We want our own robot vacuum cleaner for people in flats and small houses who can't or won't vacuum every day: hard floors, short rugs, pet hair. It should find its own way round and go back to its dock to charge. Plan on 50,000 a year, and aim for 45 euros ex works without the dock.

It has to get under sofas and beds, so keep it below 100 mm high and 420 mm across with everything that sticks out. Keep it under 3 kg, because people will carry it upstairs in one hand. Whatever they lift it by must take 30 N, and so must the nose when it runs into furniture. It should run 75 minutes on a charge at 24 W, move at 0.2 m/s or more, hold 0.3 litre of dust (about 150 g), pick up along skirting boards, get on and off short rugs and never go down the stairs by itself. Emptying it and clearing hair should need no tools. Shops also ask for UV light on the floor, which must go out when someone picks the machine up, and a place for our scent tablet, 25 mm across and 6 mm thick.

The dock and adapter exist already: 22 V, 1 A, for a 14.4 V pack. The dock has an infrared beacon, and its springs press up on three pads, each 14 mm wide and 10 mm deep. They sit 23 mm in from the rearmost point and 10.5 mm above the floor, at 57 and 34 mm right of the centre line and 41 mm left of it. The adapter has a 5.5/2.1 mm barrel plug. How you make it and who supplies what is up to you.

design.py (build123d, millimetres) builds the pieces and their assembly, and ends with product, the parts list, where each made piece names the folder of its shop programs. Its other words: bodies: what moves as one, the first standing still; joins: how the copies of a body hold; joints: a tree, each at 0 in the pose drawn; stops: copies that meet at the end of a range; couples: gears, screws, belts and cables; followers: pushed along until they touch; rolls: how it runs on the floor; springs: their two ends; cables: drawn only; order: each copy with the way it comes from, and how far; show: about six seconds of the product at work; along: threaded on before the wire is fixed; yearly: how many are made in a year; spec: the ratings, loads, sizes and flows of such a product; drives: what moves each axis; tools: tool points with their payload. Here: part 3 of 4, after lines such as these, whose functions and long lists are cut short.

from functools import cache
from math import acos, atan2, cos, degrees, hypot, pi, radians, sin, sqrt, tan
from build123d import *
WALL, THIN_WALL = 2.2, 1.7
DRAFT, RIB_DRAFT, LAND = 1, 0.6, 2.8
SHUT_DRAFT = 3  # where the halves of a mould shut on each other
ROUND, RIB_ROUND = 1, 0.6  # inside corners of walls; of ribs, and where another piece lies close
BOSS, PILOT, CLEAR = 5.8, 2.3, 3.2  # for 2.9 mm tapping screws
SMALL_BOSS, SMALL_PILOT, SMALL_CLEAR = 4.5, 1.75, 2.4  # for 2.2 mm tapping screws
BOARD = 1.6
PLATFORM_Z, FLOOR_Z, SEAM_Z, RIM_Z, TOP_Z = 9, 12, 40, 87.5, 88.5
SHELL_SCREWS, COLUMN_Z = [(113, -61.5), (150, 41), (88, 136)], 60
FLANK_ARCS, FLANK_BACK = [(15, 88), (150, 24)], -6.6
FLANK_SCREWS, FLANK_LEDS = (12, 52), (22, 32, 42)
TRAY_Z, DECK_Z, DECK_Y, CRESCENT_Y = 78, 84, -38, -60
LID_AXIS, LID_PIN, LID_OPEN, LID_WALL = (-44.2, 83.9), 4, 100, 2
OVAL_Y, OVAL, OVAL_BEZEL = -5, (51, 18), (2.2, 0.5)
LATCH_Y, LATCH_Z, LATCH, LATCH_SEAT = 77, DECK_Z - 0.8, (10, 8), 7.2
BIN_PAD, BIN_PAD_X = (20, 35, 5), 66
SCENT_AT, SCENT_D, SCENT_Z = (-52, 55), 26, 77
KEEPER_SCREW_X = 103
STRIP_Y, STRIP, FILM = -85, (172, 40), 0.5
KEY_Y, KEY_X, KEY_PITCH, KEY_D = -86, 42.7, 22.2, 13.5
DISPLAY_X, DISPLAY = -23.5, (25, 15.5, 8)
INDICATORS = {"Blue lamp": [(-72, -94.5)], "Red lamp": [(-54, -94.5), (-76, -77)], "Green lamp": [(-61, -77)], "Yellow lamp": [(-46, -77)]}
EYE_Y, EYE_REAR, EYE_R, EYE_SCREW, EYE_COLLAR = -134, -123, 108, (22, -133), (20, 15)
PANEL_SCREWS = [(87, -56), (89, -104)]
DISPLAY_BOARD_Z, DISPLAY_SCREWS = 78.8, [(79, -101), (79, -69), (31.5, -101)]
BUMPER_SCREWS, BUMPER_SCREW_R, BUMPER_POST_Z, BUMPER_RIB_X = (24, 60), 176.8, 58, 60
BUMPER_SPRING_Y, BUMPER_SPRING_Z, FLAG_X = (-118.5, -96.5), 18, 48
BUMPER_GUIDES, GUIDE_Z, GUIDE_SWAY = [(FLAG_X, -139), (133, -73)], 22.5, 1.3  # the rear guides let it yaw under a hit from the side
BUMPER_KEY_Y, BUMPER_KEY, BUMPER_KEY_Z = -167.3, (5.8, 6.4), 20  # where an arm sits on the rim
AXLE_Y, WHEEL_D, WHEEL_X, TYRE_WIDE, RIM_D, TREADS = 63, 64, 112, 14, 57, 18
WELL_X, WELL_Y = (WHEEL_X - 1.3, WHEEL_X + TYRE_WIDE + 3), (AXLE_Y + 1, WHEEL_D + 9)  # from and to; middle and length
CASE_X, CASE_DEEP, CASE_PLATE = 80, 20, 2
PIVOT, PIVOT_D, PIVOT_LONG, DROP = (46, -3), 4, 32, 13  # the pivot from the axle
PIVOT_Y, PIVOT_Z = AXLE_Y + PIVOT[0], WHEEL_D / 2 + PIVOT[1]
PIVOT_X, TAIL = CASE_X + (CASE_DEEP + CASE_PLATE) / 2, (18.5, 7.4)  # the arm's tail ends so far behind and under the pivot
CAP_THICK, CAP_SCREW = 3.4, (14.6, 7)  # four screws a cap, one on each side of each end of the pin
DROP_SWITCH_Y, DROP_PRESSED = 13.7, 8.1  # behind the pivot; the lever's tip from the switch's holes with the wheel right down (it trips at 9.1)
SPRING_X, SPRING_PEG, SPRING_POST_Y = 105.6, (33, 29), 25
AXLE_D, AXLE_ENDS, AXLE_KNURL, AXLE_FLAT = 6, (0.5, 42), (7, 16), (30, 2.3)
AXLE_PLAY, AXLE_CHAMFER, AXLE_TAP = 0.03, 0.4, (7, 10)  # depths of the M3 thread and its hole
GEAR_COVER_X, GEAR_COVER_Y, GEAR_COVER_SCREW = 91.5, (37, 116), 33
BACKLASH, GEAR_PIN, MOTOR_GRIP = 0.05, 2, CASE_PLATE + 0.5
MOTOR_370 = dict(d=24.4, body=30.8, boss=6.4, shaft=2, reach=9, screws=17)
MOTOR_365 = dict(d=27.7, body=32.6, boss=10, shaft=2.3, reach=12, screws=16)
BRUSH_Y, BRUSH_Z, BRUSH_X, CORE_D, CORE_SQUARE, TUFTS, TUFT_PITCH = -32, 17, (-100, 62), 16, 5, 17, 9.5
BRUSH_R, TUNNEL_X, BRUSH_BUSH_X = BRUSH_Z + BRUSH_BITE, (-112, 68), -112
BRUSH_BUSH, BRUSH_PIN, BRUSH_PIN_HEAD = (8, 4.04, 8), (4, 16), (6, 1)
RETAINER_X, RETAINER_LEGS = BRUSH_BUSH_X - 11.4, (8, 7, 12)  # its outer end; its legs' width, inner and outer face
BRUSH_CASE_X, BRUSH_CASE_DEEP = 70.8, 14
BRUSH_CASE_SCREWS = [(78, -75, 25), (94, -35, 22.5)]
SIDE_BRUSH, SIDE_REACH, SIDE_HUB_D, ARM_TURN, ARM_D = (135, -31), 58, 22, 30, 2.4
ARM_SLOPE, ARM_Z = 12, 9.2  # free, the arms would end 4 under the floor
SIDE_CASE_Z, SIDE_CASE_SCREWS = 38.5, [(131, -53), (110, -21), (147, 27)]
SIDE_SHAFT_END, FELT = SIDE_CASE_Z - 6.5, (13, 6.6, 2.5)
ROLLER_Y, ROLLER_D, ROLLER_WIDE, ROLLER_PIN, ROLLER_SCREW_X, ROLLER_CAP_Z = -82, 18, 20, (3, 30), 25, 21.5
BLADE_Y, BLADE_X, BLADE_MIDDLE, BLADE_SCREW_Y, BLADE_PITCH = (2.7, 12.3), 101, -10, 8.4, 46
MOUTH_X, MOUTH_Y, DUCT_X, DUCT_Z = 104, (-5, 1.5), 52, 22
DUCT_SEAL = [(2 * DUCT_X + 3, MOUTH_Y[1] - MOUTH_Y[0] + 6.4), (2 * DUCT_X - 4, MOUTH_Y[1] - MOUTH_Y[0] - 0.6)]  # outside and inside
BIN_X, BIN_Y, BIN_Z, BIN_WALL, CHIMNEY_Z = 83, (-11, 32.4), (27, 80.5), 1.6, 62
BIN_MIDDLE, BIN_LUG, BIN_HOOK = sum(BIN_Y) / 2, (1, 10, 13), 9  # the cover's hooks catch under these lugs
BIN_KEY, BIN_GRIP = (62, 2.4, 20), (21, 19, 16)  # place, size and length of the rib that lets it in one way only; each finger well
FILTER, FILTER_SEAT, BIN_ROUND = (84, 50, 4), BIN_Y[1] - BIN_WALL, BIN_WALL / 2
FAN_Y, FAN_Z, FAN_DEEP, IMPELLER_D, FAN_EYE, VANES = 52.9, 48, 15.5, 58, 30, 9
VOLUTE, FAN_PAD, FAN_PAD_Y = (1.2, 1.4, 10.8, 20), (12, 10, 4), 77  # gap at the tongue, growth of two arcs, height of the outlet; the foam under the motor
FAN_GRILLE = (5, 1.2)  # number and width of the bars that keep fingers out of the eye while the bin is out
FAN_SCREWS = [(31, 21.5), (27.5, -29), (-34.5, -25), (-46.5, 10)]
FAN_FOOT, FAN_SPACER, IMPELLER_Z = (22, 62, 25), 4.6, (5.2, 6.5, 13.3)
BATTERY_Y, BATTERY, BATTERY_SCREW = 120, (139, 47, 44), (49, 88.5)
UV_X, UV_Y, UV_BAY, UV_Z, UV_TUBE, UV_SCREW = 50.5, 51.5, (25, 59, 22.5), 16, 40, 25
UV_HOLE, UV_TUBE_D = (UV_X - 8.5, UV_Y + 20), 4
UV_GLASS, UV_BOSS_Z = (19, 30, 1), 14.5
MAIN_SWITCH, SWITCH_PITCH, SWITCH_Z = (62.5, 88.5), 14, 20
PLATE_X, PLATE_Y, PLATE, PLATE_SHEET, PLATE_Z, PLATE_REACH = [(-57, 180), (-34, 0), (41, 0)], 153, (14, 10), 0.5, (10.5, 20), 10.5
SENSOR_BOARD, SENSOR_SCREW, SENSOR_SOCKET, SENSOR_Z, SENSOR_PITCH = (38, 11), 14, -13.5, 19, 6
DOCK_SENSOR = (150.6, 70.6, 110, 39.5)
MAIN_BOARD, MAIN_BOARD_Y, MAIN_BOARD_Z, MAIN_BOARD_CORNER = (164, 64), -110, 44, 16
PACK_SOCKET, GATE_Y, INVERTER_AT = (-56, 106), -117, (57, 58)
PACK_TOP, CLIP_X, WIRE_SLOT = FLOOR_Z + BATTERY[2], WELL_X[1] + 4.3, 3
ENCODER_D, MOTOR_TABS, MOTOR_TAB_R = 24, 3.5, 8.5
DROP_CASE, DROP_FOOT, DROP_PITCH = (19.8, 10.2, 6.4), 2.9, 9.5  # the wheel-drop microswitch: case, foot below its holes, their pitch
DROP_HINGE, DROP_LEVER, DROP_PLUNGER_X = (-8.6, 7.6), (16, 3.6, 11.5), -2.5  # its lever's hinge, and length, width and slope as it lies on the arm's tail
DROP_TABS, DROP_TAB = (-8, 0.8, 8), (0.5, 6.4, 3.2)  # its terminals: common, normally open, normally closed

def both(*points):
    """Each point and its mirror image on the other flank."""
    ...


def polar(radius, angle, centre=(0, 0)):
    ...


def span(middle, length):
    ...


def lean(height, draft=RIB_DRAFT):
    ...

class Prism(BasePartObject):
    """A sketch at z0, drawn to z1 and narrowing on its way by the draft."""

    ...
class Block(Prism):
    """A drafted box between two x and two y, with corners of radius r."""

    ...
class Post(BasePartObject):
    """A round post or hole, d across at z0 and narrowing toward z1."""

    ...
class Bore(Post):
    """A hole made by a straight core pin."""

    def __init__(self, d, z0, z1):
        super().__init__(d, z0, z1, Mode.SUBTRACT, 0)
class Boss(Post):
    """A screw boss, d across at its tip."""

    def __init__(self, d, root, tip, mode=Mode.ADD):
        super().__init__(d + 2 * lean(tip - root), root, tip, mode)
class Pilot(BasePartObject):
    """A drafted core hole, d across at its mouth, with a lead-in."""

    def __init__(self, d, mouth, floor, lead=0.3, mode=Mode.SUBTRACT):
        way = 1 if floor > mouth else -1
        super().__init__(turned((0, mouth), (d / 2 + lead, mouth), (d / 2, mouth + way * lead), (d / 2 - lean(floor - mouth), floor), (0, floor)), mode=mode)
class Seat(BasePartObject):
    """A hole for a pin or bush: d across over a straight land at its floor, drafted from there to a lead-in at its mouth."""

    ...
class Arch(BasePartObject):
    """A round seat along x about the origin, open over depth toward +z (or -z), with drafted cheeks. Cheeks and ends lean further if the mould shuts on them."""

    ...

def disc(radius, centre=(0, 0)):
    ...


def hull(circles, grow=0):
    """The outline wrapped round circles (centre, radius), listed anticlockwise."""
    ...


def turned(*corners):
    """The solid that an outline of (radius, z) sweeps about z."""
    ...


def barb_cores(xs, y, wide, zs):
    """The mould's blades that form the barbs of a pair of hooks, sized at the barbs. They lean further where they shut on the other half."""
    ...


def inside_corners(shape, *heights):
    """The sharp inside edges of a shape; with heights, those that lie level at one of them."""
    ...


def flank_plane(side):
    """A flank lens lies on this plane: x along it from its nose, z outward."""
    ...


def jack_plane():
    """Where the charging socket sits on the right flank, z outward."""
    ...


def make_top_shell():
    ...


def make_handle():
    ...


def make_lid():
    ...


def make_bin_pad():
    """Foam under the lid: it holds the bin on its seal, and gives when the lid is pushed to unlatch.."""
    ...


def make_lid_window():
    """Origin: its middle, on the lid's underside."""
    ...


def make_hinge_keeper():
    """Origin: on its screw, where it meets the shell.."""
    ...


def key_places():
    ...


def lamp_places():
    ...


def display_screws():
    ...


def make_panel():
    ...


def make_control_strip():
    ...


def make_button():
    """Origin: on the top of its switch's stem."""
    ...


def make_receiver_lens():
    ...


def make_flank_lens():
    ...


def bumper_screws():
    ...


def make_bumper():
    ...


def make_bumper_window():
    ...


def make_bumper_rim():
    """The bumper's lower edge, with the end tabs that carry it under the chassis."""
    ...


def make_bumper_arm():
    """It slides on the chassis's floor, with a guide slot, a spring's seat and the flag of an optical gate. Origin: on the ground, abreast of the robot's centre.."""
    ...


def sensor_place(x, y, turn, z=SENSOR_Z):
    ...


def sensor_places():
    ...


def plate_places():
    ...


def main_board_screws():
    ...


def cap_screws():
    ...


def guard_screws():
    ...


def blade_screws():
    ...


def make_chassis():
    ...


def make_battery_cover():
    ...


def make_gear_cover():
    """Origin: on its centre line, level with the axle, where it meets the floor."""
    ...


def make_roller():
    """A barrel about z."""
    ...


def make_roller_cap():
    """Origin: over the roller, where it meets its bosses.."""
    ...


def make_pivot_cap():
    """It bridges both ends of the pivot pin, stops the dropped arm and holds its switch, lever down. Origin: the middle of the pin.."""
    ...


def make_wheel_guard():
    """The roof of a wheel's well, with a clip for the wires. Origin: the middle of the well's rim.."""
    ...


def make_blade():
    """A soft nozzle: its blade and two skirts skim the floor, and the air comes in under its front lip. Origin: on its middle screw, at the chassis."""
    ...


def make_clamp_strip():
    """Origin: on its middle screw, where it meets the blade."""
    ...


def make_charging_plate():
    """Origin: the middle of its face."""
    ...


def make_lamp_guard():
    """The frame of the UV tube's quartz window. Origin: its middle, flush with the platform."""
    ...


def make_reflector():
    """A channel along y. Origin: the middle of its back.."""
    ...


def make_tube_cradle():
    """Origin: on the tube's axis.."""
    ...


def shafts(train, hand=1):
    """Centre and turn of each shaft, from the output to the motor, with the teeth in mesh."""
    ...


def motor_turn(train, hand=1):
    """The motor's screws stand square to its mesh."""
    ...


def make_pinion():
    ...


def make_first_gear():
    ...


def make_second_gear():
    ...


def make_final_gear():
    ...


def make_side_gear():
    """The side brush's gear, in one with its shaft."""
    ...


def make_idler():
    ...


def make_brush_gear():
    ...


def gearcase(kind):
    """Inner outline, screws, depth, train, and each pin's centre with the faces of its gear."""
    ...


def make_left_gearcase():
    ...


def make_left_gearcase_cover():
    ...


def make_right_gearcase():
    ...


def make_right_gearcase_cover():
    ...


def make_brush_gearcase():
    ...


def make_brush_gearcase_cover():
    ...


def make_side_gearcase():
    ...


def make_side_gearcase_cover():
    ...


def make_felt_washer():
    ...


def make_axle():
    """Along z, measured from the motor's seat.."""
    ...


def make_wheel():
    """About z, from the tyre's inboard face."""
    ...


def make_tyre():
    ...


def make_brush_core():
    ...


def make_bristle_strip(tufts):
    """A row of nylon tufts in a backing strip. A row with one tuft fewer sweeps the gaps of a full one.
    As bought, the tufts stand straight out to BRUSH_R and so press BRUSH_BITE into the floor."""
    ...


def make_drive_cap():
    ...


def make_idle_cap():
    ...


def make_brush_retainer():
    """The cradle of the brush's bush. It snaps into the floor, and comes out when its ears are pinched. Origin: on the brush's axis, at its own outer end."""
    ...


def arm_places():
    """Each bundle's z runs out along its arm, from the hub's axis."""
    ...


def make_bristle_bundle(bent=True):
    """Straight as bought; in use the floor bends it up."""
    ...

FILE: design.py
def make_side_hub():
    """Origin: on the floor under its axis."""
    r, seat = SIDE_HUB_D / 2, SIDE_CASE_Z - SIDE_SHAFT_END
    top, parting = seat + 4, ARM_Z - lean(r, ARM_SLOPE)
    with BuildPart() as hub:
        add(turned((0, 5), (2.8, 5), (3, 3.2), (6.5, 3.2), (r - 2.5, 3.6), (r - 0.2, 5.2), (r, parting), (r - 0.2, top), (0, top)))
        Block((-2.33, 2.33), (-2.33, 2.33), (top, seat), Mode.SUBTRACT)
        Bore(SMALL_CLEAR, 4, top)
        with PolarLocations(6.8, 4, ARM_TURN + 45):  # cored between the bundles
            Post(5, top, 5.5, Mode.SUBTRACT)
        add([place * make_bristle_bundle() for place in arm_places()], mode=Mode.SUBTRACT)
    return hub.part


# ---------------------------------------------------------------- bin and fan


def bin_plan(grow):
    with BuildSketch() as outline:
        with Locations((0, BIN_MIDDLE)):
            RectangleRounded(2 * (BIN_X + grow), BIN_Y[1] - BIN_Y[0] + 2 * grow, 4.5 + grow)
    return outline.sketch


@cache
def bin_outlet():
    with BuildPart() as outlet:
        with Locations(Location((0, FILTER_SEAT - 1.2, FAN_Z), (-90, 0, 0))):
            Post(FAN_EYE + 2, 40, 0)
    return outlet.part


def make_bin():
    low, high = BIN_Z
    floor = low + BIN_WALL
    with BuildPart() as box:
        Prism(bin_plan(lean(high - low)), high, low)
        chamfer(box.faces().sort_by(Axis.Z)[0].edges(), 1.1)  # leads it past the fan's seal
        Block(span(0, 2 * (BIN_X + lean(high - low) + BIN_LUG[0])), span(BIN_MIDDLE, BIN_LUG[1]), (high, high - BIN_LUG[2]))
        Block(span(*BIN_KEY[:2]), (BIN_Y[0] - lean(high - low) - BIN_KEY[1], BIN_Y[0] + 0.5), (high, high - BIN_KEY[2]))
        Prism(bin_plan(lean(high - low) - BIN_WALL), high, floor, Mode.SUBTRACT)
        chamfer(box.faces().sort_by(Axis.Z)[-1].inner_wires()[0].edges(), RIB_ROUND)  # leads the cover's lip in, and clears its root
        Block(span(0, 2 * DUCT_X), (MOUTH_Y[0] - 1.3, MOUTH_Y[1] + 1.3), (floor, CHIMNEY_Z), r=2.8)  # the chimney keeps the dirt in
        fillet(inside_corners(box.part, floor), BIN_ROUND)
        Block(span(0, 2 * DUCT_X - 3), (MOUTH_Y[0] + 0.1, MOUTH_Y[1] - 0.1), (low, CHIMNEY_Z), Mode.SUBTRACT, 1.5)
        for side in (1, -1):  # the filter's guides
            edge, face = FILTER[0] / 2 + 0.3, FILTER_SEAT - FILTER[2] - 0.3
            Block((side * edge, side * (edge + 2.4)), (face - 1, FILTER_SEAT + 1.3), (floor, high - 8))
            Block((side * (edge - 3), side * (edge + 2.4)), (face - 2.4, face), (floor, high - 8))
        fillet([edge for edge in inside_corners(box.part) if edge.length > BIN_KEY[2] + 5], RIB_ROUND)
        add(bin_outlet(), mode=Mode.SUBTRACT)
    return box.part


def hook_windows():
    """The mould reaches through these, down to the barbs of the bin's cover."""
    return barb_cores((BIN_X + 0.8, BIN_X + 1.7), BIN_MIDDLE, BIN_HOOK, (-BIN_LUG[2] - 0.1, BIN_WALL))


def make_bin_cover():
    """The bin is lifted by this, so it hooks on at both ends. Origin: level with the bin's rim.."""
    rim, catch = lean(BIN_Z[1] - BIN_Z[0]), -BIN_LUG[2] - 0.1
    with BuildPart() as cover:
        Prism(bin_plan(rim), 0, BIN_WALL)
        Block(span(0, 2 * BIN_X + 6.4), span(BIN_MIDDLE, BIN_LUG[1] + 4), (0, BIN_WALL))
        with BuildPart():  # the hooks taper to their barbs
            with BuildSketch(Plane.XZ.offset(-BIN_MIDDLE)):
                for side in (1, -1):
                    hook = [(0.85, 0), (0.85, catch - 0.5), (1.9, catch - 2.6), (3, catch - 2.6), (3.2, 0)]
                    Polygon(*[(side * (BIN_X + x), z) for x, z in hook][::side], align=None)
            extrude(amount=BIN_HOOK, both=True)
            Block(span(0, 3 * BIN_X), span(BIN_MIDDLE, BIN_HOOK + 2 * lean(catch, SHUT_DRAFT)), (0, catch - 3), Mode.INTERSECT, draft=SHUT_DRAFT)
        add(hook_windows(), mode=Mode.SUBTRACT)
        with BuildPart():  # a lip inside the rim
            Prism(bin_plan(rim - BIN_WALL - 0.05), 0, -1.8)
            Prism(bin_plan(rim - BIN_WALL - 1.25), -1.8, 0, Mode.SUBTRACT)
        long, wide, deep = BIN_GRIP
        Block(span(0, 2 * long + 5), span(BIN_MIDDLE, wide + 3), (0, -deep), r=4.5)  # wells for finger and thumb, with a bar between them to pinch
        with Locations(*both((long / 2 + 1, BIN_MIDDLE))):
            Block(span(0, long), span(0, wide), (BIN_WALL, BIN_WALL - deep), Mode.SUBTRACT, 3)
        Block((-46, 46), span(OVAL_Y, 1.6), (BIN_WALL, BIN_WALL + 2.5))
        fillet([edge for edge in inside_corners(cover.part, BIN_WALL - deep, 0, BIN_WALL) if abs(edge.center().X) < BIN_X], RIB_ROUND)
        with Locations(*both((BIN_PAD_X, BIN_MIDDLE))):  # lands for the lid's pads
            Block(span(0, BIN_PAD[0] + 2), span(0, BIN_PAD[1] + 2), (BIN_WALL, BIN_WALL + 0.4), r=2)
    return cover.part


def make_filter_frame():
    """Origin: the middle of its lower edge, on the face that meets the bin.."""
    wide, high, deep = FILTER
    with BuildPart() as frame:
        Block(span(0, wide), (0, high), (BIN_ROUND, deep))
        Block(span(0, wide), (0, high), (BIN_ROUND, 0), draft=45)  # this bevel clears the round corner of the bin's floor
        Block(span(0, wide - 12), (3.5, high - 3.5), (0, deep), Mode.SUBTRACT, 1.5)
        with Locations((0, high / 2)), GridLocations(15.5, 1, 4, 1):
            Block((-0.7, 0.7), span(0, high - 5), (deep, deep - 2))
    return frame.part


def make_filter_medium():
    with BuildPart() as medium:
        with BuildSketch():
            RectangleRounded(FILTER[0] - 6.4, FILTER[1] - 3, 1)
        extrude(amount=1.5)
    return medium.part


def make_duct_seal():
    with BuildPart() as seal:
        with BuildSketch():
            RectangleRounded(*DUCT_SEAL[0], 2)
            RectangleRounded(*DUCT_SEAL[1], 2, mode=Mode.SUBTRACT)
        extrude(amount=4)
    return seal.part


def make_fan_seal():
    with BuildPart() as seal:
        with BuildSketch():
            Circle(FAN_EYE / 2 + 5.5)
            Circle(FAN_EYE / 2 + 1, mode=Mode.SUBTRACT)
        extrude(amount=4)
    return seal.part


def make_fan_pad():
    """The fan's third soft support.."""
    with BuildPart() as pad:
        with BuildSketch():
            RectangleRounded(*FAN_PAD[:2], 1)
        extrude(amount=FAN_PAD[2])
    return pad.part


def volute(grow):
    """The scroll's inside: it opens clockwise from the tongue, and blows upward."""
    r, top = IMPELLER_D / 2 + VOLUTE[0] + grow, VOLUTE[3] + grow
    tongue = (-sqrt(r * r - top * top), top)
    with BuildSketch() as outline:
        with BuildLine():
            RadiusArc(tongue, (0, r), r)
            half = JernArc((0, r), (1, 0), r + VOLUTE[1], -180)
            quarter = JernArc(half @ 1, half % 1, r + VOLUTE[2], -90)
            Polyline(quarter @ 1, ((quarter @ 1).X, top), tongue)
        make_face()
    return outline.sketch


def make_fan_scroll():
    """The motor seats on its back, at z = 0.."""
    foot_x, foot_y, foot_z = FAN_FOOT[0], FAN_FOOT[2] - FAN_Z, FAN_Y - FAN_FOOT[1]
    with BuildPart() as scroll:
        Prism(volute(THIN_WALL + 2 * lean(FAN_DEEP)), 0, FAN_DEEP)
        for at in FAN_SCREWS:
            Prism(hull([(at, 3), ((0.8 * at[0], 0.8 * at[1]), 4)]), 0, CASE_PLATE)
        Prism(volute(lean(FAN_DEEP)), FAN_DEEP, CASE_PLATE, Mode.SUBTRACT)
        r, top = IMPELLER_D / 2 + VOLUTE[0], VOLUTE[3]
        Block((0.1 - r - VOLUTE[2], -sqrt(r * r - top * top) - 0.4), (top - 1, top + 3), (FAN_DEEP, CASE_PLATE), Mode.SUBTRACT)  # outlet
        fillet(inside_corners(scroll.part, CASE_PLATE), ROUND)
        with Locations(*FAN_SCREWS):
            Bore(SMALL_CLEAR, 0, CASE_PLATE)
        Bore(MOTOR_365["boss"] + 0.1, 0, CASE_PLATE)
        with Locations(*both((MOTOR_365["screws"] / 2, 0))):
            Post(5.4, CASE_PLATE, MOTOR_GRIP)
            Bore(2.8, 0, MOTOR_GRIP)
        with Locations(*both((foot_x, 0))):  # feet, slotted for the grommets
            Block((-7, 7), (foot_y - 0.1, foot_y + 2.1), (0, foot_z - 4.5))
        with Locations(*[Location((x, 0, foot_z), 90) for (x,) in both((foot_x,))]):
            Arch(7, (foot_y - 1, foot_y + 3), -5)
    return scroll.part


def make_fan_cover():
    face, (bars, wide) = FAN_DEEP + CASE_PLATE, FAN_GRILLE
    with BuildPart() as cover:
        Prism(volute(THIN_WALL + lean(FAN_DEEP)), FAN_DEEP, face)
        for at in FAN_SCREWS:
            Prism(hull([(at, 3), ((0.8 * at[0], 0.8 * at[1]), 4)]), FAN_DEEP, face)
        with Locations(*FAN_SCREWS):
            Boss(SMALL_BOSS - 0.3, FAN_DEEP, CASE_PLATE)
            Pilot(SMALL_PILOT, CASE_PLATE, FAN_DEEP)
        Bore(FAN_EYE, FAN_DEEP, face)
        with GridLocations((FAN_EYE + wide) / (bars + 1), 1, bars, 1):  # the grille
            Block(span(0, wide), span(0, FAN_EYE + 2), (FAN_DEEP, face))
        Block(span(0, FAN_EYE + 2), span(0, wide), (FAN_DEEP, face))  # and its tie
    return cover.part


def make_impeller():
    """Backward-curved vanes on a disc."""
    r, (back, face, top) = IMPELLER_D / 2, IMPELLER_Z
    with BuildSketch() as vane:
        SlotArc(Edge.make_three_point_arc(polar(FAN_EYE / 2 - 1, 0), polar(21.5, 26), polar(r - 2, 44)), 1.5)
    with BuildPart() as impeller:
        Post(IMPELLER_D, face, back)
        Post(6.5, face, MOTOR_365["reach"] + 1.3)
        with PolarLocations(0, VANES):
            Prism(vane.sketch, face, top, draft=1.5)
        fillet(inside_corners(impeller.part, face), RIB_ROUND)
        Seat(MOTOR_365["shaft"] - 0.08, back, MOTOR_365["reach"], 0.2, land=5)  # it stops on the shaft's end
    return impeller.part


def make_impeller_shroud():
    with BuildPart() as shroud:
        eye, r = FAN_EYE / 2, IMPELLER_D / 2
        lip = [(r - 1.35, 0), (r - 1.15, -0.8), (r, -0.8)]  # centres it on the vanes' tips for the weld
        add(turned((eye, 0), *lip, (r, 1.2), (eye + 1.5, 1.2), (eye + 1.3, 1.7), (eye, 1.7)))
    return shroud.part


# ---------------------------------------------------------------- boards (bare) and springs

PIN_PITCH = 2.54
TACT_PINS = [(x, y) for x in span(0, 6.5) for y in span(0, 4.5)]
LED_PINS = [(x, 0) for x in span(0, PIN_PITCH)]
DISPLAY_PINS = [(k * PIN_PITCH, y) for y in span(0, 5 * PIN_PITCH) for k in range(-2, 3)]
GATE_PINS = [(x, y) for x in span(0, 10) for y in span(0, PIN_PITCH)]


def board_layout(name):
    """A board's corners (none if it is round) and its holes, as centre and diameter."""
    box = lambda x0, x1, y0, y1: [(x0, y0), (x1, y0), (x1, y1), (x0, y1)]
    pins = lambda places, pattern, dy, d: [((x + u, y + v - dy), d) for x, y in places for u, v in pattern]
    if name == "main":
        x, y, c = MAIN_BOARD[0] / 2, MAIN_BOARD[1] / 2, MAIN_BOARD_CORNER
        return ([(c - x, -y), (x - c, -y), (x, c - y), (x, y), (-x, y), (-x, c - y)],
                pins(main_board_screws(), [(0, 0)], MAIN_BOARD_Y, CLEAR) + pins(both((FLAG_X, GATE_Y)), GATE_PINS, MAIN_BOARD_Y, 0.8))
    if name == "display":
        tongue = EYE_Y - 5 - STRIP_Y
        return ([(-83, -19.5), (-9.5, -19.5), (-8, -21), (-8, tongue), (8, tongue), (8, -21), (9.5, -19.5), (83, -19.5), (83, 19.5), (-83, 19.5)],
                pins(display_screws(), [(0, 0)], STRIP_Y, SMALL_CLEAR) + pins(key_places(), TACT_PINS, STRIP_Y, 1)
                + pins(lamp_places(), LED_PINS, STRIP_Y, 0.9) + pins([(DISPLAY_X, KEY_Y)], DISPLAY_PINS, STRIP_Y, 0.9))
    if name == "sensor":
        return box(*span(0, SENSOR_BOARD[0]), *span(0, SENSOR_BOARD[1])), [((SENSOR_SCREW, 0), SMALL_CLEAR)]
    if name == "flank":
        return box(FLANK_SCREWS[0] - 4, FLANK_SCREWS[1] + 4, -6, 6), [((x, 0), SMALL_CLEAR) for x in FLANK_SCREWS]
    return None, [((0, 0), 7), ((0, MOTOR_TAB_R), 2), ((0, -MOTOR_TAB_R), 2)]


def bare_board(name):
    corners, holes = board_layout(name)
    with BuildPart() as board:
        with BuildSketch():
            Polygon(*corners, align=None) if corners else Circle(ENCODER_D / 2)
            add([disc(d / 2, at) for at, d in holes], mode=Mode.SUBTRACT)
        extrude(amount=BOARD)
    return board.part


def make_main_board():
    return bare_board("main")


def make_display_board():
    return bare_board("display")


def make_stair_board():
    return bare_board("sensor")


def make_dock_board():
    return bare_board("sensor")


def make_flank_board():
    return bare_board("flank")


def make_encoder_board():
    return bare_board("encoder")


def sleeve(outside, bore, length):
    with BuildPart() as tube:
        Post(outside, 0, length, draft=0)
        Bore(bore, 0, length)
    return tube.part


DROP_SPRING = dict(wire=0.7, outer=5.6, active_coils=44, free_length=44, fitted_length=AXLE_Y + SPRING_PEG[0] - SPRING_POST_Y - 3.2, ends="hooks")
BUMPER_SPRING = dict(wire=0.4, outer=5.8, active_coils=12, free_length=30, fitted_length=BUMPER_SPRING_Y[1] - BUMPER_SPRING_Y[0], ends="closed")


def make_drop_spring():
    return sleeve(DROP_SPRING["outer"], DROP_SPRING["outer"] - 2 * DROP_SPRING["wire"], DROP_SPRING["fitted_length"])


def make_bumper_spring():
    return sleeve(BUMPER_SPRING["outer"], BUMPER_SPRING["outer"] - 2 * BUMPER_SPRING["wire"], BUMPER_SPRING["fitted_length"])


# ---------------------------------------------------------------- bought parts


@cache
def pan_screw(d, length, head, high, point):
    with BuildPart() as screw:
        add(turned((0, -length), (0.1 * d if point > 1 else 0.38 * d, -length), (d / 2, point - length), (d / 2, 0), (head / 2, 0), (head / 2, 0.55 * high), (0.32 * head, high), (0, high)))
        with PolarLocations(0, 2, angular_range=180):
            Block(span(0, 0.5 * head), span(0, 0.12 * head), (high, 0.45 * high), Mode.SUBTRACT, draft=0)
    return screw.part

def tapping(d, length):
    return pan_screw(d, length, 1.9 * d, 0.83 * d, 0.8 * d)


@cache
def dowel(d, length):
    with BuildPart() as pin:
        Post(d, 0, length, draft=0)
        chamfer(pin.edges().filter_by(GeomType.CIRCLE), d / 10)
    return pin.part


def make_brush_pin():
    """Origin: under its head."""
    with BuildPart() as pin:
        Post(BRUSH_PIN[0], 0, BRUSH_PIN[1], draft=0)
        Post(BRUSH_PIN_HEAD[0], 0, -BRUSH_PIN_HEAD[1], draft=0)
        ends = pin.edges().filter_by(GeomType.CIRCLE).sort_by(Axis.Z)
        chamfer([ends[0], ends[-1]], 0.5)
    return pin.part


def motor_can(d, body, boss, shaft, reach, screws):
    """Its face lies on z = 0, and the shaft points to +z."""
    with BuildPart() as can:
        Post(d, 0, 3 - body, draft=0)
        fillet(can.edges().sort_by(Axis.Z)[-1], 0.9)
        Post(d - 1, 3 - body, -body, draft=0)
        Post(boss, 1.7, -body - 2, draft=0)
        with Locations((0, MOTOR_TAB_R), (0, -MOTOR_TAB_R)):
            Block((-0.9, 0.9), (-0.2, 0.2), (-body, -body - MOTOR_TABS), draft=0)
        Bore(shaft + 0.04, 2, -body - 2)
        with Locations(*both((screws / 2, 0))):
            Bore(2.5, 0, -3)
    return can.part


def motor_shaft(motor, tail=0):
    with BuildPart() as shaft:
        Post(motor["shaft"], motor["reach"], -motor["body"] - 2 - tail, draft=0)
        chamfer(shaft.edges().filter_by(GeomType.CIRCLE), 0.2)
    return shaft.part


def make_grommet():
    with BuildPart() as grommet:
        add(turned((2.25, -1.5), (5, -1.5), (5, 0), (3.5, 0), (3.5, 2), (5, 2), (5, 3.5), (2.25, 3.5)))
    return grommet.part


def make_battery():
    """Twelve sub-C cells in a sleeve."""
    wide, deep, high = BATTERY
    with BuildPart() as pack:
        with BuildSketch():
            with GridLocations((wide - 23.5) / 5, deep - 23.5 - 0.2, 6, 2):
                Circle(23.5 / 2)
            Rectangle(wide - 23.5, deep - 8)
            Rectangle(wide - 6, deep - 23.5)
        extrude(amount=high)
    return pack.part


def barbs(half, z, way, wide):
    """Two spring barbs on a body that is half wide along x; they catch at z, and their ramps run on that way."""
    with BuildSketch(Plane.XZ, mode=Mode.PRIVATE) as section:
        for side in (1, -1):
            Polygon(*[(side * (half + x), z + way * up) for x, up in ((-0.5, 0), (0.5, 0), (0, 1.5), (-0.5, 1.5))][:: side * way], align=None)
    return extrude(section.sketch, wide / 2, both=True, mode=Mode.PRIVATE)


def make_pack_socket():
    """Origin: on the pack's top. Its flange bears upward on the pocket's roof."""
    with BuildPart() as socket:
        Block((-10.5, 10.5), (-5.5, 5.5), (1.2, 3.2), draft=0)
        Block((-8.95, 8.95), (-3.95, 3.95), (3.2, 7), draft=0)
        Block((-8, 8), (-3, 3), (3.2, 7), Mode.SUBTRACT, draft=0)
        add(barbs(8.95, 3.25 + WALL, 1, 4))
        with GridLocations(6, 1, 3, 1):
            Post(2.5, 0, 1.2, draft=0)
            Block((-0.2, 0.2), (-1.2, 1.2), (3.2, 11), draft=0)
    return socket.part


def make_jack():
    with BuildPart() as jack:
        add(turned((0, -13), (3.25, -13), (3.25, -8), (4, -8), (4, 0), (5, 0), (5, 2), (2.9, 2), (2.9, -7.5), (1, -7.5), (1, 0), (0, 0)))
    return jack.part


def make_jack_nut():
    with BuildPart() as nut:
        with BuildSketch():
            RegularPolygon(6.5, 6, major_radius=False)
            Circle(4, mode=Mode.SUBTRACT)
        extrude(amount=4)
    return nut.part


def make_main_switch():
    """Origin: the middle of its mounting plate; the slider points down."""
    with BuildPart() as switch:
        Block(span(0, SWITCH_PITCH + 5), (-2.7, 2.7), (0, 0.6), draft=0)
        Block((-4.6, 4.6), (-2.6, 2.6), (0, 6), draft=0)
        with GridLocations(3, 1, 3, 1):
            Block((-0.2, 0.2), (-0.8, 0.8), (6, 9.5), draft=0)
        Block((-4, 4), (-1.45, 1.45), (0, 3), Mode.SUBTRACT, draft=0)
        with GridLocations(SWITCH_PITCH, 1, 2, 1):
            Bore(SMALL_CLEAR, 0, 1)
    return switch.part


def make_main_switch_slider():
    with BuildPart() as slider:
        Block((1, 4), (-1.4, 1.4), (2.95, PLATFORM_Z - SWITCH_Z - 0.7), draft=0)
    return slider.part


def make_drop_case():
    """Origin: between its mounting holes. The lever is on its +y side."""
    long, high, thick = DROP_CASE
    with BuildPart() as case:
        Block(span(0, long), (-DROP_FOOT, high - DROP_FOOT), span(0, thick), draft=0)
        chamfer(case.edges().filter_by(Axis.Z), 0.4)
        with GridLocations(DROP_PITCH, 1, 2, 1):
            Bore(2.35, *span(0, thick))
        Block(span(DROP_PLUNGER_X, 2.9), span(high - DROP_FOOT, 5.6), span(0, 2.1), Mode.SUBTRACT, draft=0)
        with Locations(DROP_HINGE):
            Bore(1.3, *span(0, DROP_LEVER[1] + 0.2))
    return case.part


def make_drop_lever():
    """With the plunger that follows it."""
    long, wide, slope = DROP_LEVER
    with BuildPart() as lever:
        with Locations(Location(DROP_HINGE, slope)):
            Post(1.2, *span(0, wide), draft=0)
            Block((0, long), (-0.15, 0.15), span(0, wide), draft=0)
        with Locations(Location((DROP_PLUNGER_X, DROP_HINGE[1] + lean(DROP_PLUNGER_X - DROP_HINGE[0], slope) - 0.1, 0), (90, 0, 0))):
            Post(2, 0, 2.5, draft=0)
    return lever.part


def make_drop_terminals():
    with BuildPart() as tabs:
        with Locations(*[(x, -DROP_FOOT - DROP_TAB[1] / 2) for x in DROP_TABS]):
            Box(*DROP_TAB)
        with Locations((0, 2.2 - DROP_FOOT - DROP_TAB[1])):
            Cylinder(0.8, DROP_CASE[0], rotation=(0, 90, 0), mode=Mode.SUBTRACT)
    return tabs.part


def leads(pattern, long):
    with Locations(*pattern):
        Block((-0.25, 0.25), (-0.25, 0.25), (0, -long), draft=0)


def make_gate():
    with BuildPart() as gate:
        Block((-6.75, 6.75), (-3, 3), (0, 10.8), draft=0)
        Block((-2.5, 2.5), (-3, 3), (2.8, 10.8), Mode.SUBTRACT, draft=0)
        leads(GATE_PINS, 3)
    return gate.part


def make_key_switch():
    with BuildPart() as body:
        Block((-3, 3), (-3, 3), (0, 3.5), draft=0)
        with Locations(*TACT_PINS):
            Block((-0.3, 0.3), (-0.35, 0.35), (1.3, -3.5), draft=0)
        Bore(3.7, 2.2, 3.5)
    return body.part


def make_key_stem():
    with BuildPart() as stem:
        Post(3.5, 2.7, 4.3, draft=0)
        Block((-1.2, 1.2), (-1.2, 1.2), (4.3, 7.3), draft=0)
    return stem.part


def make_lamp():
    with BuildPart() as lamp:
        Post(3, 0, 5.16, draft=0)
        fillet(lamp.edges().sort_by(Axis.Z)[-1], 1.35)
        Post(3.8, 0, 1, draft=0)
        leads(LED_PINS, 4)
    return lamp.part


def make_display():
    with BuildPart() as display:
        Block(span(0, DISPLAY[0]), span(0, DISPLAY[1]), (0, DISPLAY[2]), draft=0)
        leads(DISPLAY_PINS, 3.5)
    return display.part


def make_uv_tube():
    with BuildPart() as tube:
        Post(UV_TUBE_D, -UV_TUBE / 2, UV_TUBE / 2, draft=0)
        fillet(tube.edges().filter_by(GeomType.CIRCLE), 1.2)
        Post(0.8, -UV_TUBE / 2 - 1.8, UV_TUBE / 2 + 1.8, draft=0)
    return tube.part


def make_uv_glass():
    with BuildPart() as glass:
        Block(span(0, UV_GLASS[0]), span(0, UV_GLASS[1]), (0, UV_GLASS[2]), draft=0)
    return glass.part


def make_inverter():
    with BuildPart() as inverter:
        Block((-6, 6), (-14, 14), (0, 8), r=1, draft=0)
        Block((-9, -6), (2, 11), (2.5, 6.5), draft=0)  # the socket for the tube's plug
        Block((-9, -6), (2.7, 10.3), (3.1, 5.9), Mode.SUBTRACT, draft=0)
    return inverter.part


def make_latch():
    """Origin: under its flange."""
    with BuildPart() as latch:
        Block(span(0, LATCH[0] - 0.1), span(0, LATCH[1] - 0.1), (0, -17), draft=0)
        add(barbs(LATCH[0] / 2 - 0.05, -LATCH_SEAT - 0.05, -1, 4))
        Block(span(0, LATCH[0] + 2.5), span(0, LATCH[1] + 2.5), (0, 0.7), draft=0)
        Block((-3.6, 3.6), (-2.8, 2.8), (0.7, -14), Mode.SUBTRACT, draft=0)
    return latch.part


def make_latch_plunger():
    with BuildPart() as plunger:
        Block((-3.5, 3.5), (-2.7, 2.7), (-1, -12), draft=0)
        Block((-2.4, 2.4), (-1.5, 1.5), (-1, -4), Mode.SUBTRACT, draft=0)
    return plunger.part


def make_fragrance():
    with BuildPart() as tablet:
        Post(SCENT_D - 1, 0, 6, draft=0)
        fillet(tablet.edges().filter_by(GeomType.CIRCLE), 1)
    return tablet.part


# ---------------------------------------------------------------- where things sit

HANDS = {"left": 1, "right": -1}
DOWN = Rot(180, 0, 0)  # turns a screw to enter from below


def arm_place(side):
    return Plane((side * CASE_X, AXLE_Y, WHEEL_D / 2), (0, side, 0), (side, 0, 0)).location


def brush_place(x):
    return Plane((x, BRUSH_Y, BRUSH_Z), (0, 1, 0), (1, 0, 0)).location


BRUSH_CASE = brush_place(BRUSH_CASE_X)
SIDE_CASE = Pos(*SIDE_BRUSH, SIDE_CASE_Z) * DOWN
SIDE_HUB = Pos(*SIDE_BRUSH)
FAN = Plane((0, FAN_Y, FAN_Z), (1, 0, 0), (0, -1, 0)).location
DRIVES = [(arm_place(1), "wheel", 1), (arm_place(-1), "wheel", -1), (BRUSH_CASE, "brush", 1), (SIDE_CASE, "side", 1)]
FILTER_PLACE = Pos(0, FILTER_SEAT, BIN_Z[0] + BIN_WALL + 0.05) * Rot(90 - RIB_DRAFT, 0, 0)
DOCK_BOARD = sensor_place(*DOCK_SENSOR)


def shaft_place(drive, k):
    """Shaft k of a drive, counted from its output."""
    place, kind, hand = DRIVES[drive]
    return place * Location(*shafts(gearcase(kind)[3], hand)[k])


def motor_place(drive):
    place, kind, hand = DRIVES[drive]
    train = gearcase(kind)[3]
    return place * Location(shafts(train, hand)[-1][0], motor_turn(train, hand))


def encoder_place(drive):
    return motor_place(drive) * Pos(0, 0, -MOTOR_370["body"] - 0.1) * DOWN


def drop_switch_place(side):
    return Plane((side * PIVOT_X, PIVOT_Y + DROP_SWITCH_Y, PIVOT_Z + DROP_PRESSED), (-side, 0, 0), (0, -side, 0)).location


def flank_board_place(side):
    return flank_plane(side).location * Pos(0, 0, FLANK_BACK - BOARD)


if __name__ == "__main__":
    screw, long_screw, small_screw, case_screw = tapping(2.9, 9.5), tapping(2.9, 13), tapping(2.2, 6.5), tapping(2.2, 9.5)
    motor_screw, wheel_screw = pan_screw(2.5, 5, 5, 2.1, 0.3), pan_screw(3, 6, 5.6, 2.4, 0.36)
    motor, bush, washer = motor_can(**MOTOR_370), sleeve(10, 6, 6), sleeve(9, 3.2, 0.8)
    pinion, first_gear, second_gear, final_gear = make_pinion(), make_first_gear(), make_second_gear(), make_final_gear()
    axle, wheel, tyre, gear_cover, pivot_cap = make_axle(), make_wheel(), make_tyre(), make_gear_cover(), make_pivot_cap()
    keeper, button, flank_lens, plate, cradle = make_hinge_keeper(), make_button(), make_flank_lens(), make_charging_plate(), make_tube_cradle()
    strip, gap_strip, bundle = make_bristle_strip(TUFTS), make_bristle_strip(TUFTS - 1), make_bristle_bundle()
    lamp, grommet, gate = make_lamp(), make_grommet(), make_gate()
    stair_board, flank_board, encoder_board, wheel_guard = make_stair_board(), make_flank_board(), make_encoder_board(), make_wheel_guard()
    sides, on_display = (1, -1), DISPLAY_BOARD_Z + BOARD
    wheel_z = Pos(0, 0, WHEEL_X - CASE_X)
    assembly = Compound(children=[
        make_chassis(),  # Chassis-1
        make_top_shell(),  # Top shell-1
        *[Pos(x, y, COLUMN_Z - WALL) * DOWN * long_screw for x, y in both(*SHELL_SCREWS)],  # Shell screw
        make_handle(),  # Handle-1
        make_lid(),  # Lid-1
        Pos(0, OVAL_Y, TOP_Z - LID_WALL) * make_lid_window(),  # Lid window-1
        *[Pos(side * BIN_PAD_X, BIN_MIDDLE, TOP_Z - LID_WALL - BIN_PAD[2]) * make_bin_pad() for side in sides],  # Bin pad
        *[Pos(side * KEEPER_SCREW_X, LID_AXIS[0], TRAY_Z - WALL) * Rot(0, 0, 90 - 90 * side) * keeper for side in sides],  # Hinge keeper
        *[Pos(side * KEEPER_SCREW_X, LID_AXIS[0], TRAY_Z - WALL - 2) * DOWN * case_screw for side in sides],  # Keeper screw
        Pos(0, LATCH_Y, LATCH_Z) * make_latch(),  # Push latch-1
        Pos(0, LATCH_Y, LATCH_Z) * make_latch_plunger(),  # Push latch plunger-1
        Pos(*SCENT_AT, SCENT_Z) * make_fragrance(),  # Fragrance-1
        make_panel(),  # Panel-1
        *[Pos(x, y, TRAY_Z - WALL) * DOWN * screw for x, y in both(*PANEL_SCREWS)],  # Panel screw
        Pos(0, STRIP_Y, TOP_Z - FILM) * make_control_strip(),  # Control strip-1
        Pos(0, STRIP_Y, DISPLAY_BOARD_Z) * make_display_board(),  # Display board-1
        *[Pos(x, y, DISPLAY_BOARD_Z) * DOWN * small_screw for x, y in display_screws()],  # Display screw
        Pos(DISPLAY_X, KEY_Y, on_display) * make_display(),  # Display-1
        *[Pos(x, y, on_display + 2.3) * lamp for x, y in INDICATORS["Blue lamp"]],  # Blue lamp
        *[Pos(x, y, on_display + 2.3) * lamp for x, y in INDICATORS["Red lamp"]],  # Red lamp
        *[Pos(x, y, on_display + 2.3) * lamp for x, y in INDICATORS["Green lamp"]],  # Green lamp
        *[Pos(x, y, on_display + 2.3) * lamp for x, y in INDICATORS["Yellow lamp"]],  # Yellow lamp
        *[Pos(x, y, on_display) * make_key_switch() for x, y in key_places()],  # Key switch
        *[Pos(x, y, on_display) * make_key_stem() for x, y in key_places()],  # Key stem
        *[Pos(x, y, on_display + 7.3) * button for x, y in key_places()],  # Button
        make_receiver_lens(),  # Receiver lens-1
        *[Pos(x, y, TRAY_Z - WALL) * DOWN * small_screw for x, y in both(EYE_SCREW)],  # Lens screw
        *[flank_plane(side).location * flank_lens for side in sides],  # Flank lens
        *[flank_board_place(side) * flank_board for side in sides],  # Flank board
        *[flank_board_place(side) * Pos(x, 0) * DOWN * small_screw for side in sides for x in FLANK_SCREWS],  # Flank screw
        make_bumper(),  # Bumper-1
        make_bumper_window(),  # Bumper window-1
        make_bumper_rim(),  # Bumper rim-1
        *[Pos(x, y, BUMPER_POST_Z - 2) * DOWN * case_screw for x, y in bumper_screws()],  # Bumper screw
        *[Pos(side * FLAG_X, 0) * make_bumper_arm() for side in sides],  # Bumper arm
        *[Pos(side * FLAG_X, BUMPER_KEY_Y, GUIDE_Z - 0.3) * screw for side in sides],  # Arm screw
        *[Pos(x, y, GUIDE_Z) * sleeve(12, 3.2, 1) for x, y in both(*BUMPER_GUIDES)],  # Guide washer
        *[Pos(x, y, GUIDE_Z + 1) * screw for x, y in both(*BUMPER_GUIDES)],  # Guide screw
        *[Pos(side * BUMPER_GUIDES[0][0], BUMPER_SPRING_Y[0], BUMPER_SPRING_Z) * Rot(-90, 0, 0) * make_bumper_spring() for side in sides],  # Bumper spring
        arm_place(1) * make_left_gearcase(),  # Left gearcase-1
        arm_place(1) * make_left_gearcase_cover(),  # Left gearcase cover-1
        arm_place(-1) * make_right_gearcase(),  # Right gearcase-1
        arm_place(-1) * make_right_gearcase_cover(),  # Right gearcase cover-1
        BRUSH_CASE * make_brush_gearcase(),  # Brush gearcase-1
        BRUSH_CASE * make_brush_gearcase_cover(),  # Brush gearcase cover-1
        SIDE_CASE * make_side_gearcase(),  # Side gearcase-1
        SIDE_CASE * make_side_gearcase_cover(),  # Side gearcase cover-1
        *[place * Pos(hand * x, y, gearcase(kind)[2] + CASE_PLATE) * case_screw for place, kind, hand in DRIVES for x, y in gearcase(kind)[1]],  # Gearcase screw
        *[motor_place(k) * motor for k in (0, 1)],  # Wheel motor
        *[motor_place(k) * motor_shaft(MOTOR_370, 4.2) for k in (0, 1)],  # Wheel motor shaft
        *[motor_place(k) * motor for k in (2, 3)],  # Brush motor
        *[motor_place(k) * motor_shaft(MOTOR_370) for k in (2, 3)],  # Brush motor shaft
        *[motor_place(k) * Pos(x, 0, MOTOR_GRIP) * motor_screw for k in range(4) for x in span(0, MOTOR_370["screws"])],  # Motor screw
        *[encoder_place(k) * encoder_board for k in (0, 1)],  # Encoder board
        *[encoder_place(k) * Pos(0, 0, 3.6) * sleeve(13, 1.97, 2.5) for k in (0, 1)],  # Encoder magnet
        *[shaft_place(k, 3) * pinion for k in range(4)],  # Pinion
        *[shaft_place(k, 2) * first_gear for k in range(4)],  # First gear
        *[shaft_place(k, 1) * second_gear for k in (0, 1, 3)],  # Second gear
        *[shaft_place(k, n) * Pos(0, 0, 1) * dowel(GEAR_PIN, CASE_DEEP) for k in (0, 1, 3) for n in (2, 1)],  # Gear pin
        *[shaft_place(2, n) * Pos(0, 0, 1) * dowel(GEAR_PIN, BRUSH_CASE_DEEP) for n in (2, 1)],  # Short gear pin
        *[arm_place(side) * final_gear for side in sides],  # Final gear
        *[arm_place(side) * axle for side in sides],  # Axle
        *[arm_place(side) * Pos(0, 0, z) * bush for side in sides for z in (0, CASE_DEEP)],  # Axle bush
        *[arm_place(side) * wheel_z * wheel for side in sides],  # Wheel
        *[arm_place(side) * wheel_z * tyre for side in sides],  # Tyre
        *[arm_place(side) * wheel_z * Pos(0, 0, TYRE_WIDE - 2.2) * wheel_screw for side in sides],  # Wheel screw
        *[arm_place(side) * Pos(side * PIVOT[0], PIVOT[1], PIVOT_X - CASE_X - PIVOT_LONG / 2) * dowel(PIVOT_D, PIVOT_LONG) for side in sides],  # Pivot pin
        *[Pos(side * PIVOT_X, PIVOT_Y, PIVOT_Z) * pivot_cap for side in sides],  # Pivot cap
        *[Pos(x, y, PIVOT_Z + CAP_THICK) * screw for x, y in cap_screws()],  # Cap screw
        *[Pos(side * sum(WELL_X) / 2, WELL_Y[0], SEAM_Z) * Rot(0, 0, 90 - 90 * side) * wheel_guard for side in sides],  # Wheel guard
        *[Pos(x, y, SEAM_Z + CASE_PLATE) * screw for x, y in guard_screws()],  # Wheel guard screw
        *[drop_switch_place(side) * make_drop_case() for side in sides],  # Drop switch
        *[drop_switch_place(side) * make_drop_terminals() for side in sides],  # Drop switch terminals
        *[drop_switch_place(side) * make_drop_lever() for side in sides],  # Drop switch lever
        *[Pos(side * SPRING_X, SPRING_POST_Y + 1.5, WHEEL_D / 2 + SPRING_PEG[1]) * Rot(-90, 0, 0) * make_drop_spring() for side in sides],  # Drop spring
        *[Pos(side * GEAR_COVER_X, AXLE_Y, FLOOR_Z) * gear_cover for side in sides],  # Gear cover
        *[Pos(side * GEAR_COVER_X, GEAR_COVER_SCREW, FLOOR_Z - 2) * DOWN * screw for side in sides],  # Gear cover screw
        shaft_place(2, 1) * make_idler(),  # Idler-1
        BRUSH_CASE * make_brush_gear(),  # Brush gear-1
        *[Pos(x, y, z + 2.45) * screw for x, y, z in BRUSH_CASE_SCREWS],  # Brush drive screw
        brush_place(BRUSH_X[0]) * make_brush_core(),  # Brush core-1
        *[brush_place(BRUSH_X[0]) * Rot(0, 0, turn) * strip for turn in (0, 180)],  # Bristle strip
        *[brush_place(BRUSH_X[0]) * Rot(0, 0, turn) * gap_strip for turn in (90, 270)],  # Gap bristle strip
        brush_place(BRUSH_X[1]) * make_drive_cap(),  # Drive cap-1
        brush_place(BRUSH_X[0]) * DOWN * make_idle_cap(),  # Idle cap-1
        brush_place(BRUSH_BUSH_X - BRUSH_BUSH[2] - 0.3) * make_brush_pin(),  # Brush pin-1
        brush_place(BRUSH_BUSH_X - BRUSH_BUSH[2]) * sleeve(*BRUSH_BUSH),  # Brush bush-1
        brush_place(RETAINER_X) * make_brush_retainer(),  # Brush retainer-1
        SIDE_CASE * make_side_gear(),  # Side gear-1
        *[Pos(x, y, SIDE_CASE_Z) * screw for x, y in SIDE_CASE_SCREWS],  # Side drive screw
        SIDE_CASE * Pos(0, 0, SIDE_SHAFT_END - 4 - FELT[2]) * make_felt_washer(),  # Felt washer-1
        SIDE_HUB * make_side_hub(),  # Side hub-1
        *[SIDE_HUB * place * bundle for place in arm_places()],  # Bristle bundle
        SIDE_HUB * Pos(0, 0, 5) * DOWN * case_screw,  # Side hub screw-1
        Pos(0, ROLLER_Y, ROLLER_D / 2) * Rot(0, 90, 0) * make_roller(),  # Roller-1
        Pos(-ROLLER_PIN[1] / 2, ROLLER_Y, ROLLER_D / 2) * Rot(0, 90, 0) * dowel(*ROLLER_PIN),  # Roller pin-1
        Pos(0, ROLLER_Y, ROLLER_CAP_Z) * make_roller_cap(),  # Roller cap-1
        *[Pos(side * ROLLER_SCREW_X, ROLLER_Y, ROLLER_CAP_Z + WALL) * screw for side in sides],  # Roller screw
        Pos(BLADE_MIDDLE, BLADE_SCREW_Y, FLOOR_Z) * make_blade(),  # Blade-1
        Pos(BLADE_MIDDLE, BLADE_SCREW_Y, FLOOR_Z - 1.5) * make_clamp_strip(),  # Clamp strip-1
        *[Pos(x, y, FLOOR_Z - 3.5) * DOWN * case_screw for x, y in blade_screws()],  # Blade screw
        Pos(0, sum(MOUTH_Y) / 2, DUCT_Z + WALL) * make_duct_seal(),  # Duct seal-1
        make_bin(),  # Bin-1
        Pos(0, 0, BIN_Z[1]) * make_bin_cover(),  # Bin cover-1
        FILTER_PLACE * make_filter_frame(),  # Filter frame-1
        FILTER_PLACE * Pos(0, FILTER[1] / 2, FILTER[2]) * make_filter_medium(),  # Filter medium-1
        FAN * make_fan_scroll(),  # Fan scroll-1
        FAN * make_fan_cover(),  # Fan cover-1
        *[FAN * Pos(x, y) * DOWN * case_screw for x, y in FAN_SCREWS],  # Fan screw
        FAN * motor_can(**MOTOR_365),  # Fan motor-1
        FAN * motor_shaft(MOTOR_365),  # Fan motor shaft-1
        *[FAN * Pos(x, 0, MOTOR_GRIP) * motor_screw for x in span(0, MOTOR_365["screws"])],  # Fan motor screw
        FAN * make_impeller(),  # Impeller-1
        FAN * Pos(0, 0, IMPELLER_Z[2]) * make_impeller_shroud(),  # Impeller shroud-1
        FAN * Pos(0, 0, FAN_DEEP + CASE_PLATE) * make_fan_seal(),  # Fan seal-1
        Pos(0, FAN_PAD_Y, FAN_Z - MOTOR_365["d"] / 2 - 0.7 * FAN_PAD[2]) * make_fan_pad(),  # Fan pad-1
        *[Pos(*at) * grommet for at in both(FAN_FOOT)],  # Fan grommet
        *[Pos(x, y, z - 1.5) * sleeve(4.5, 3.1, FAN_SPACER) for x, y, z in both(FAN_FOOT)],  # Fan spacer
        *[Pos(x, y, z - 1.5 + FAN_SPACER) * washer for x, y, z in both(FAN_FOOT)],  # Fan washer
        *[Pos(x, y, z - 0.7 + FAN_SPACER) * long_screw for x, y, z in both(FAN_FOOT)],  # Fan mount screw
        Pos(0, BATTERY_Y, FLOOR_Z) * make_battery(),  # Battery-1
        Pos(*PACK_SOCKET, PACK_TOP) * make_pack_socket(),  # Battery socket-1
        make_battery_cover(),  # Battery cover-1
        *[Pos(x, y, FLOOR_Z - WALL) * DOWN * screw for x, y in both(BATTERY_SCREW)],  # Battery screw
        Pos(UV_X, UV_Y, PLATFORM_Z) * make_lamp_guard(),  # Lamp guard-1
        Pos(UV_X, UV_Y, PLATFORM_Z + 2 - UV_GLASS[2]) * make_uv_glass(),  # UV window-1
        *[Pos(UV_X, y, UV_BOSS_Z - 1.6) * DOWN * small_screw for y in span(UV_Y, 2 * UV_SCREW)],  # Guard screw
        Pos(UV_X, UV_Y, UV_BAY[2]) * make_reflector(),  # Reflector-1
        Pos(UV_X, UV_Y, UV_Z) * Rot(90, 0, 0) * make_uv_tube(),  # UV tube-1
        *[Pos(UV_X, y + 1.5, UV_Z) * Rot(90, 0, 0) * cradle for y in span(UV_Y, UV_TUBE - 6)],  # Tube cradle
        Pos(*INVERTER_AT, UV_BAY[2] + WALL) * make_inverter(),  # UV inverter-1
        *[place * Pos(0, 0, PLATE_Z[0]) * plate for place in plate_places()],  # Charging plate
        *[place * Pos(PLATE_REACH, 0, PLATE_Z[1] + PLATE_SHEET) * small_screw for place in plate_places()],  # Plate screw
        jack_plane().location * Pos(0, 0, 0.02) * make_jack(),  # Charging socket-1
        jack_plane().location * Pos(0, 0, -6.45) * make_jack_nut(),  # Socket nut-1
        Pos(*MAIN_SWITCH, SWITCH_Z) * make_main_switch(),  # Main switch-1
        Pos(*MAIN_SWITCH, SWITCH_Z) * make_main_switch_slider(),  # Main switch slider-1
        *[Pos(x, MAIN_SWITCH[1], SWITCH_Z + 0.6) * small_screw for x in span(MAIN_SWITCH[0], SWITCH_PITCH)],  # Switch screw
        *[place * stair_board for place in sensor_places()],  # Stair board
        DOCK_BOARD * make_dock_board(),  # Dock board-1
        *[place * Pos(SENSOR_SCREW, 0, BOARD) * small_screw for place in [*sensor_places(), DOCK_BOARD]],  # Sensor screw
        Pos(0, MAIN_BOARD_Y, MAIN_BOARD_Z) * make_main_board(),  # Main board-1
        *[Pos(side * FLAG_X, GATE_Y, MAIN_BOARD_Z) * DOWN * gate for side in sides],  # Bumper gate
        *[Pos(x, y, MAIN_BOARD_Z + BOARD) * screw for x, y in main_board_screws()],  # Main board screw
    ])


# ---------------------------------------------------------------- the product


def made(material, finish, *names, **more):
    return {name: {"folder": name.lower().replace(" ", "_"), "material": material, "finish": finish, **more} for name in names}


def standard(part, *names):
    return {name: {"bought": part} for name in names}


def unit(part, material, finish, grams, **more):
    return {"bought": part, "material": material, "finish": finish, "grams": grams, **more}


def face_threads(motor):
    return [{"male": False, "d": 2.5, "pitch": 0.45, "from": [x, 0, 0], "to": [x, 0, -3]} for x in span(0, motor["screws"])]


def some(name, *numbers):
    return [f"{name}-{n}" for n in numbers]


def every(name, count):
    return some(name, *range(1, count + 1))


def put(copies, way=None, travel=None, **more):
    step = {"put": [copies] if isinstance(copies, str) else copies, **more}
    return {**step, "from": list(way), "travel": travel} if way else step


def point(place, x=0, y=0, z=0):
    return [round(v, 2) for v in (place * Pos(x, y, z)).position]


def hinge(name, on, at, axis, **more):
    return {"name": name, "type": "hinge", "on": on, "moves": name, "at": list(at), "axis": list(axis), **more}


def slide(name, on, at, axis, travel, **more):
    return {"name": name, "type": "slide", "on": on, "moves": name, "at": list(at), "axis": list(axis), "range": list(travel), **more}


UP, BELOW, FORE, AFT = (0, 0, 1), (0, 0, -1), (0, -1, 0), (0, 1, 0)
BLACK, GREY, SILVER, RED = "#1c1c1e plastic", "#46535a plastic", "#aebabd paint", "#b3101f paint"
WHEEL_MOTOR = "brushed DC motor 370, 12 V, 6000 rpm, 0.0025 N m, stall 0.015 N m at 1 A, knurled shaft, with rear shaft"
BRUSH_MOTOR = "brushed DC motor 370, 14.4 V, 7500 rpm, 0.004 N m, stall 0.022 N m at 1.3 A, knurled shaft"
FAN_MOTOR = "brushed DC motor 365, 14.4 V 12 W, 14000 rpm, 0.006 N m, knurled shaft"
KEY, MICROSWITCH = "tactile switch 6 x 6 x 7.3, through-hole, square head, 1.6 N", "subminiature microswitch 20 x 10 x 6.4 with plain lever, changeover, 5 A 250 V, solder lugs"
LATCH_UNIT, SLIDE_SWITCH = "push-push latch 10 x 8, snap-in, self-locking, 20 N, 1 mm release stroke", "slide switch with ears, on-off, 3 A 30 V"

PIECES = {
    **made("ABS", BLACK, "Chassis", "Battery cover", "Gear cover", "Roller cap", "Pivot cap", "Wheel guard", "Clamp strip", "Lamp guard", "Brush retainer", "Brush core",
           "Left gearcase", "Left gearcase cover", "Right gearcase", "Right gearcase cover", "Fan scroll", "Fan cover"),
    **made("acetal (POM)", BLACK, "Brush gearcase", "Brush gearcase cover", "Side gearcase", "Side gearcase cover"),
    **made("ABS", RED, "Top shell"), **made("PC-ABS", SILVER, "Lid", "Handle"), **made("ABS", "#5d6d76 plastic", "Panel"),
    **made("ABS", GREY, "Bumper", "Bumper rim", "Bumper arm", "Wheel"), **made("ABS", "#e6eaea plastic", "Button", "Filter frame"),
    **made("PC", "#4b5655 clear", "Lid window"), **made("PC", "#151238 plastic", "Bumper window"), **made("PC", "#d01424 clear", "Receiver lens"),
    **made("PC", "#e8600f clear", "Flank lens"), **made("PC", "#22282e plastic", "Control strip"), **made("ABS", "clear", "Bin", "Bin cover"),
    **made("acetal (POM)", "white plastic", "Pinion", "Second gear", "Idler", "Hinge keeper", "Roller", "Drive cap", "Idle cap", "Impeller", "Impeller shroud"),
    **made("PA6", "#e4dcc4 plastic", "First gear", "Final gear", "Brush gear", "Side gear"),
    **made("TPE", "black rubber", "Tyre"), **made("PP", "#3a3d40 plastic", "Side hub"), **made("silicone", "#8d9294 rubber", "Blade", "Tube cradle"),
    **made("foam", "black foam", "Duct seal", "Fan seal", "Bin pad", "Fan pad"), **made("felt", "white felt", "Filter medium", "Felt washer"),
    **made("free-cutting steel 11SMnPb30", "steel", "Axle", threads=[{"male": False, "d": 3, "pitch": 0.5, "from": [0, 0, AXLE_ENDS[1]], "to": [0, 0, AXLE_ENDS[1] - AXLE_TAP[0]]}]),
    **made("brass C260", "nickel", "Charging plate"), **made("aluminium 1050-H14", "aluminium", "Reflector"),
    **made("stainless steel 304", "stainless steel", "Drop spring", "Bumper spring"),
    **made("FR4", "green", "Main board", "Display board", "Stair board", "Dock board", "Flank board", "Encoder board"),
    **standard("TAPPING 2.9x13", "Shell screw", "Fan mount screw"),
    **standard("TAPPING 2.9x9.5", "Panel screw", "Cap screw", "Gear cover screw", "Brush drive screw", "Wheel guard screw", "Side drive screw", "Roller screw",
               "Battery screw", "Main board screw", "Guide screw", "Arm screw"),
    **standard("TAPPING 2.2x9.5", "Keeper screw", "Bumper screw", "Gearcase screw", "Side hub screw", "Blade screw", "Fan screw"),
    **standard("TAPPING 2.2x6.5", "Display screw", "Lens screw", "Flank screw", "Guard screw", "Plate screw", "Sensor screw", "Switch screw"),
    **standard("ISO7045 M2.5x5", "Motor screw", "Fan motor screw"), **standard("ISO7045 M3x6", "Wheel screw"),  # these come with a locking patch on the thread
    **standard("ISO2338 2x20", "Gear pin"), **standard("ISO2338 2x14", "Short gear pin"), **standard("ISO2338 4x32", "Pivot pin"),
    **standard("ISO2338 3x30", "Roller pin"), "Brush pin": unit("clevis pin with head ISO 2341 A 4 x 16, no hole, stainless", "stainless steel", "stainless steel", 1.8),
    **standard("JACK 5.5x2.1", "Charging socket"), **standard("ISO4035 M8x1", "Socket nut"),
    **{name: {"bought": "LED 3", "finish": name.split()[0].lower() + " plastic"} for name in INDICATORS},
    "Fan washer": unit("large or penny washer ISO7093 M3, 9 x 0.8, zinc steel", "steel", "zinc steel", 0.35),
    "Guide washer": unit("fender washer M3, 12 x 1, zinc steel", "steel", "zinc steel", 0.8),
    "Fan spacer": unit("plain spacer sleeve 4.5 x 3.1 x 4.6", "brass", "brass", 0.3),
    "UV window": unit("quartz glass pane 19 x 30 x 1", "quartz glass", "clear", 1.3),
    "Axle bush": unit("sintered bronze bush 6 x 10 x 6", "sintered bronze SINT-A50, oil-soaked", "bronze", 2),
    "Brush bush": unit("sintered bronze bush 4 x 8 x 8", "sintered bronze SINT-A50, oil-soaked", "bronze", 2),

    "Wheel motor": unit(WHEEL_MOTOR, "steel", "zinc steel", 50, threads=face_threads(MOTOR_370)), "Wheel motor shaft": unit(WHEEL_MOTOR, "steel", "steel", 1.2),
    "Brush motor": unit(BRUSH_MOTOR, "steel", "zinc steel", 52, threads=face_threads(MOTOR_370)), "Brush motor shaft": unit(BRUSH_MOTOR, "steel", "steel", 1),
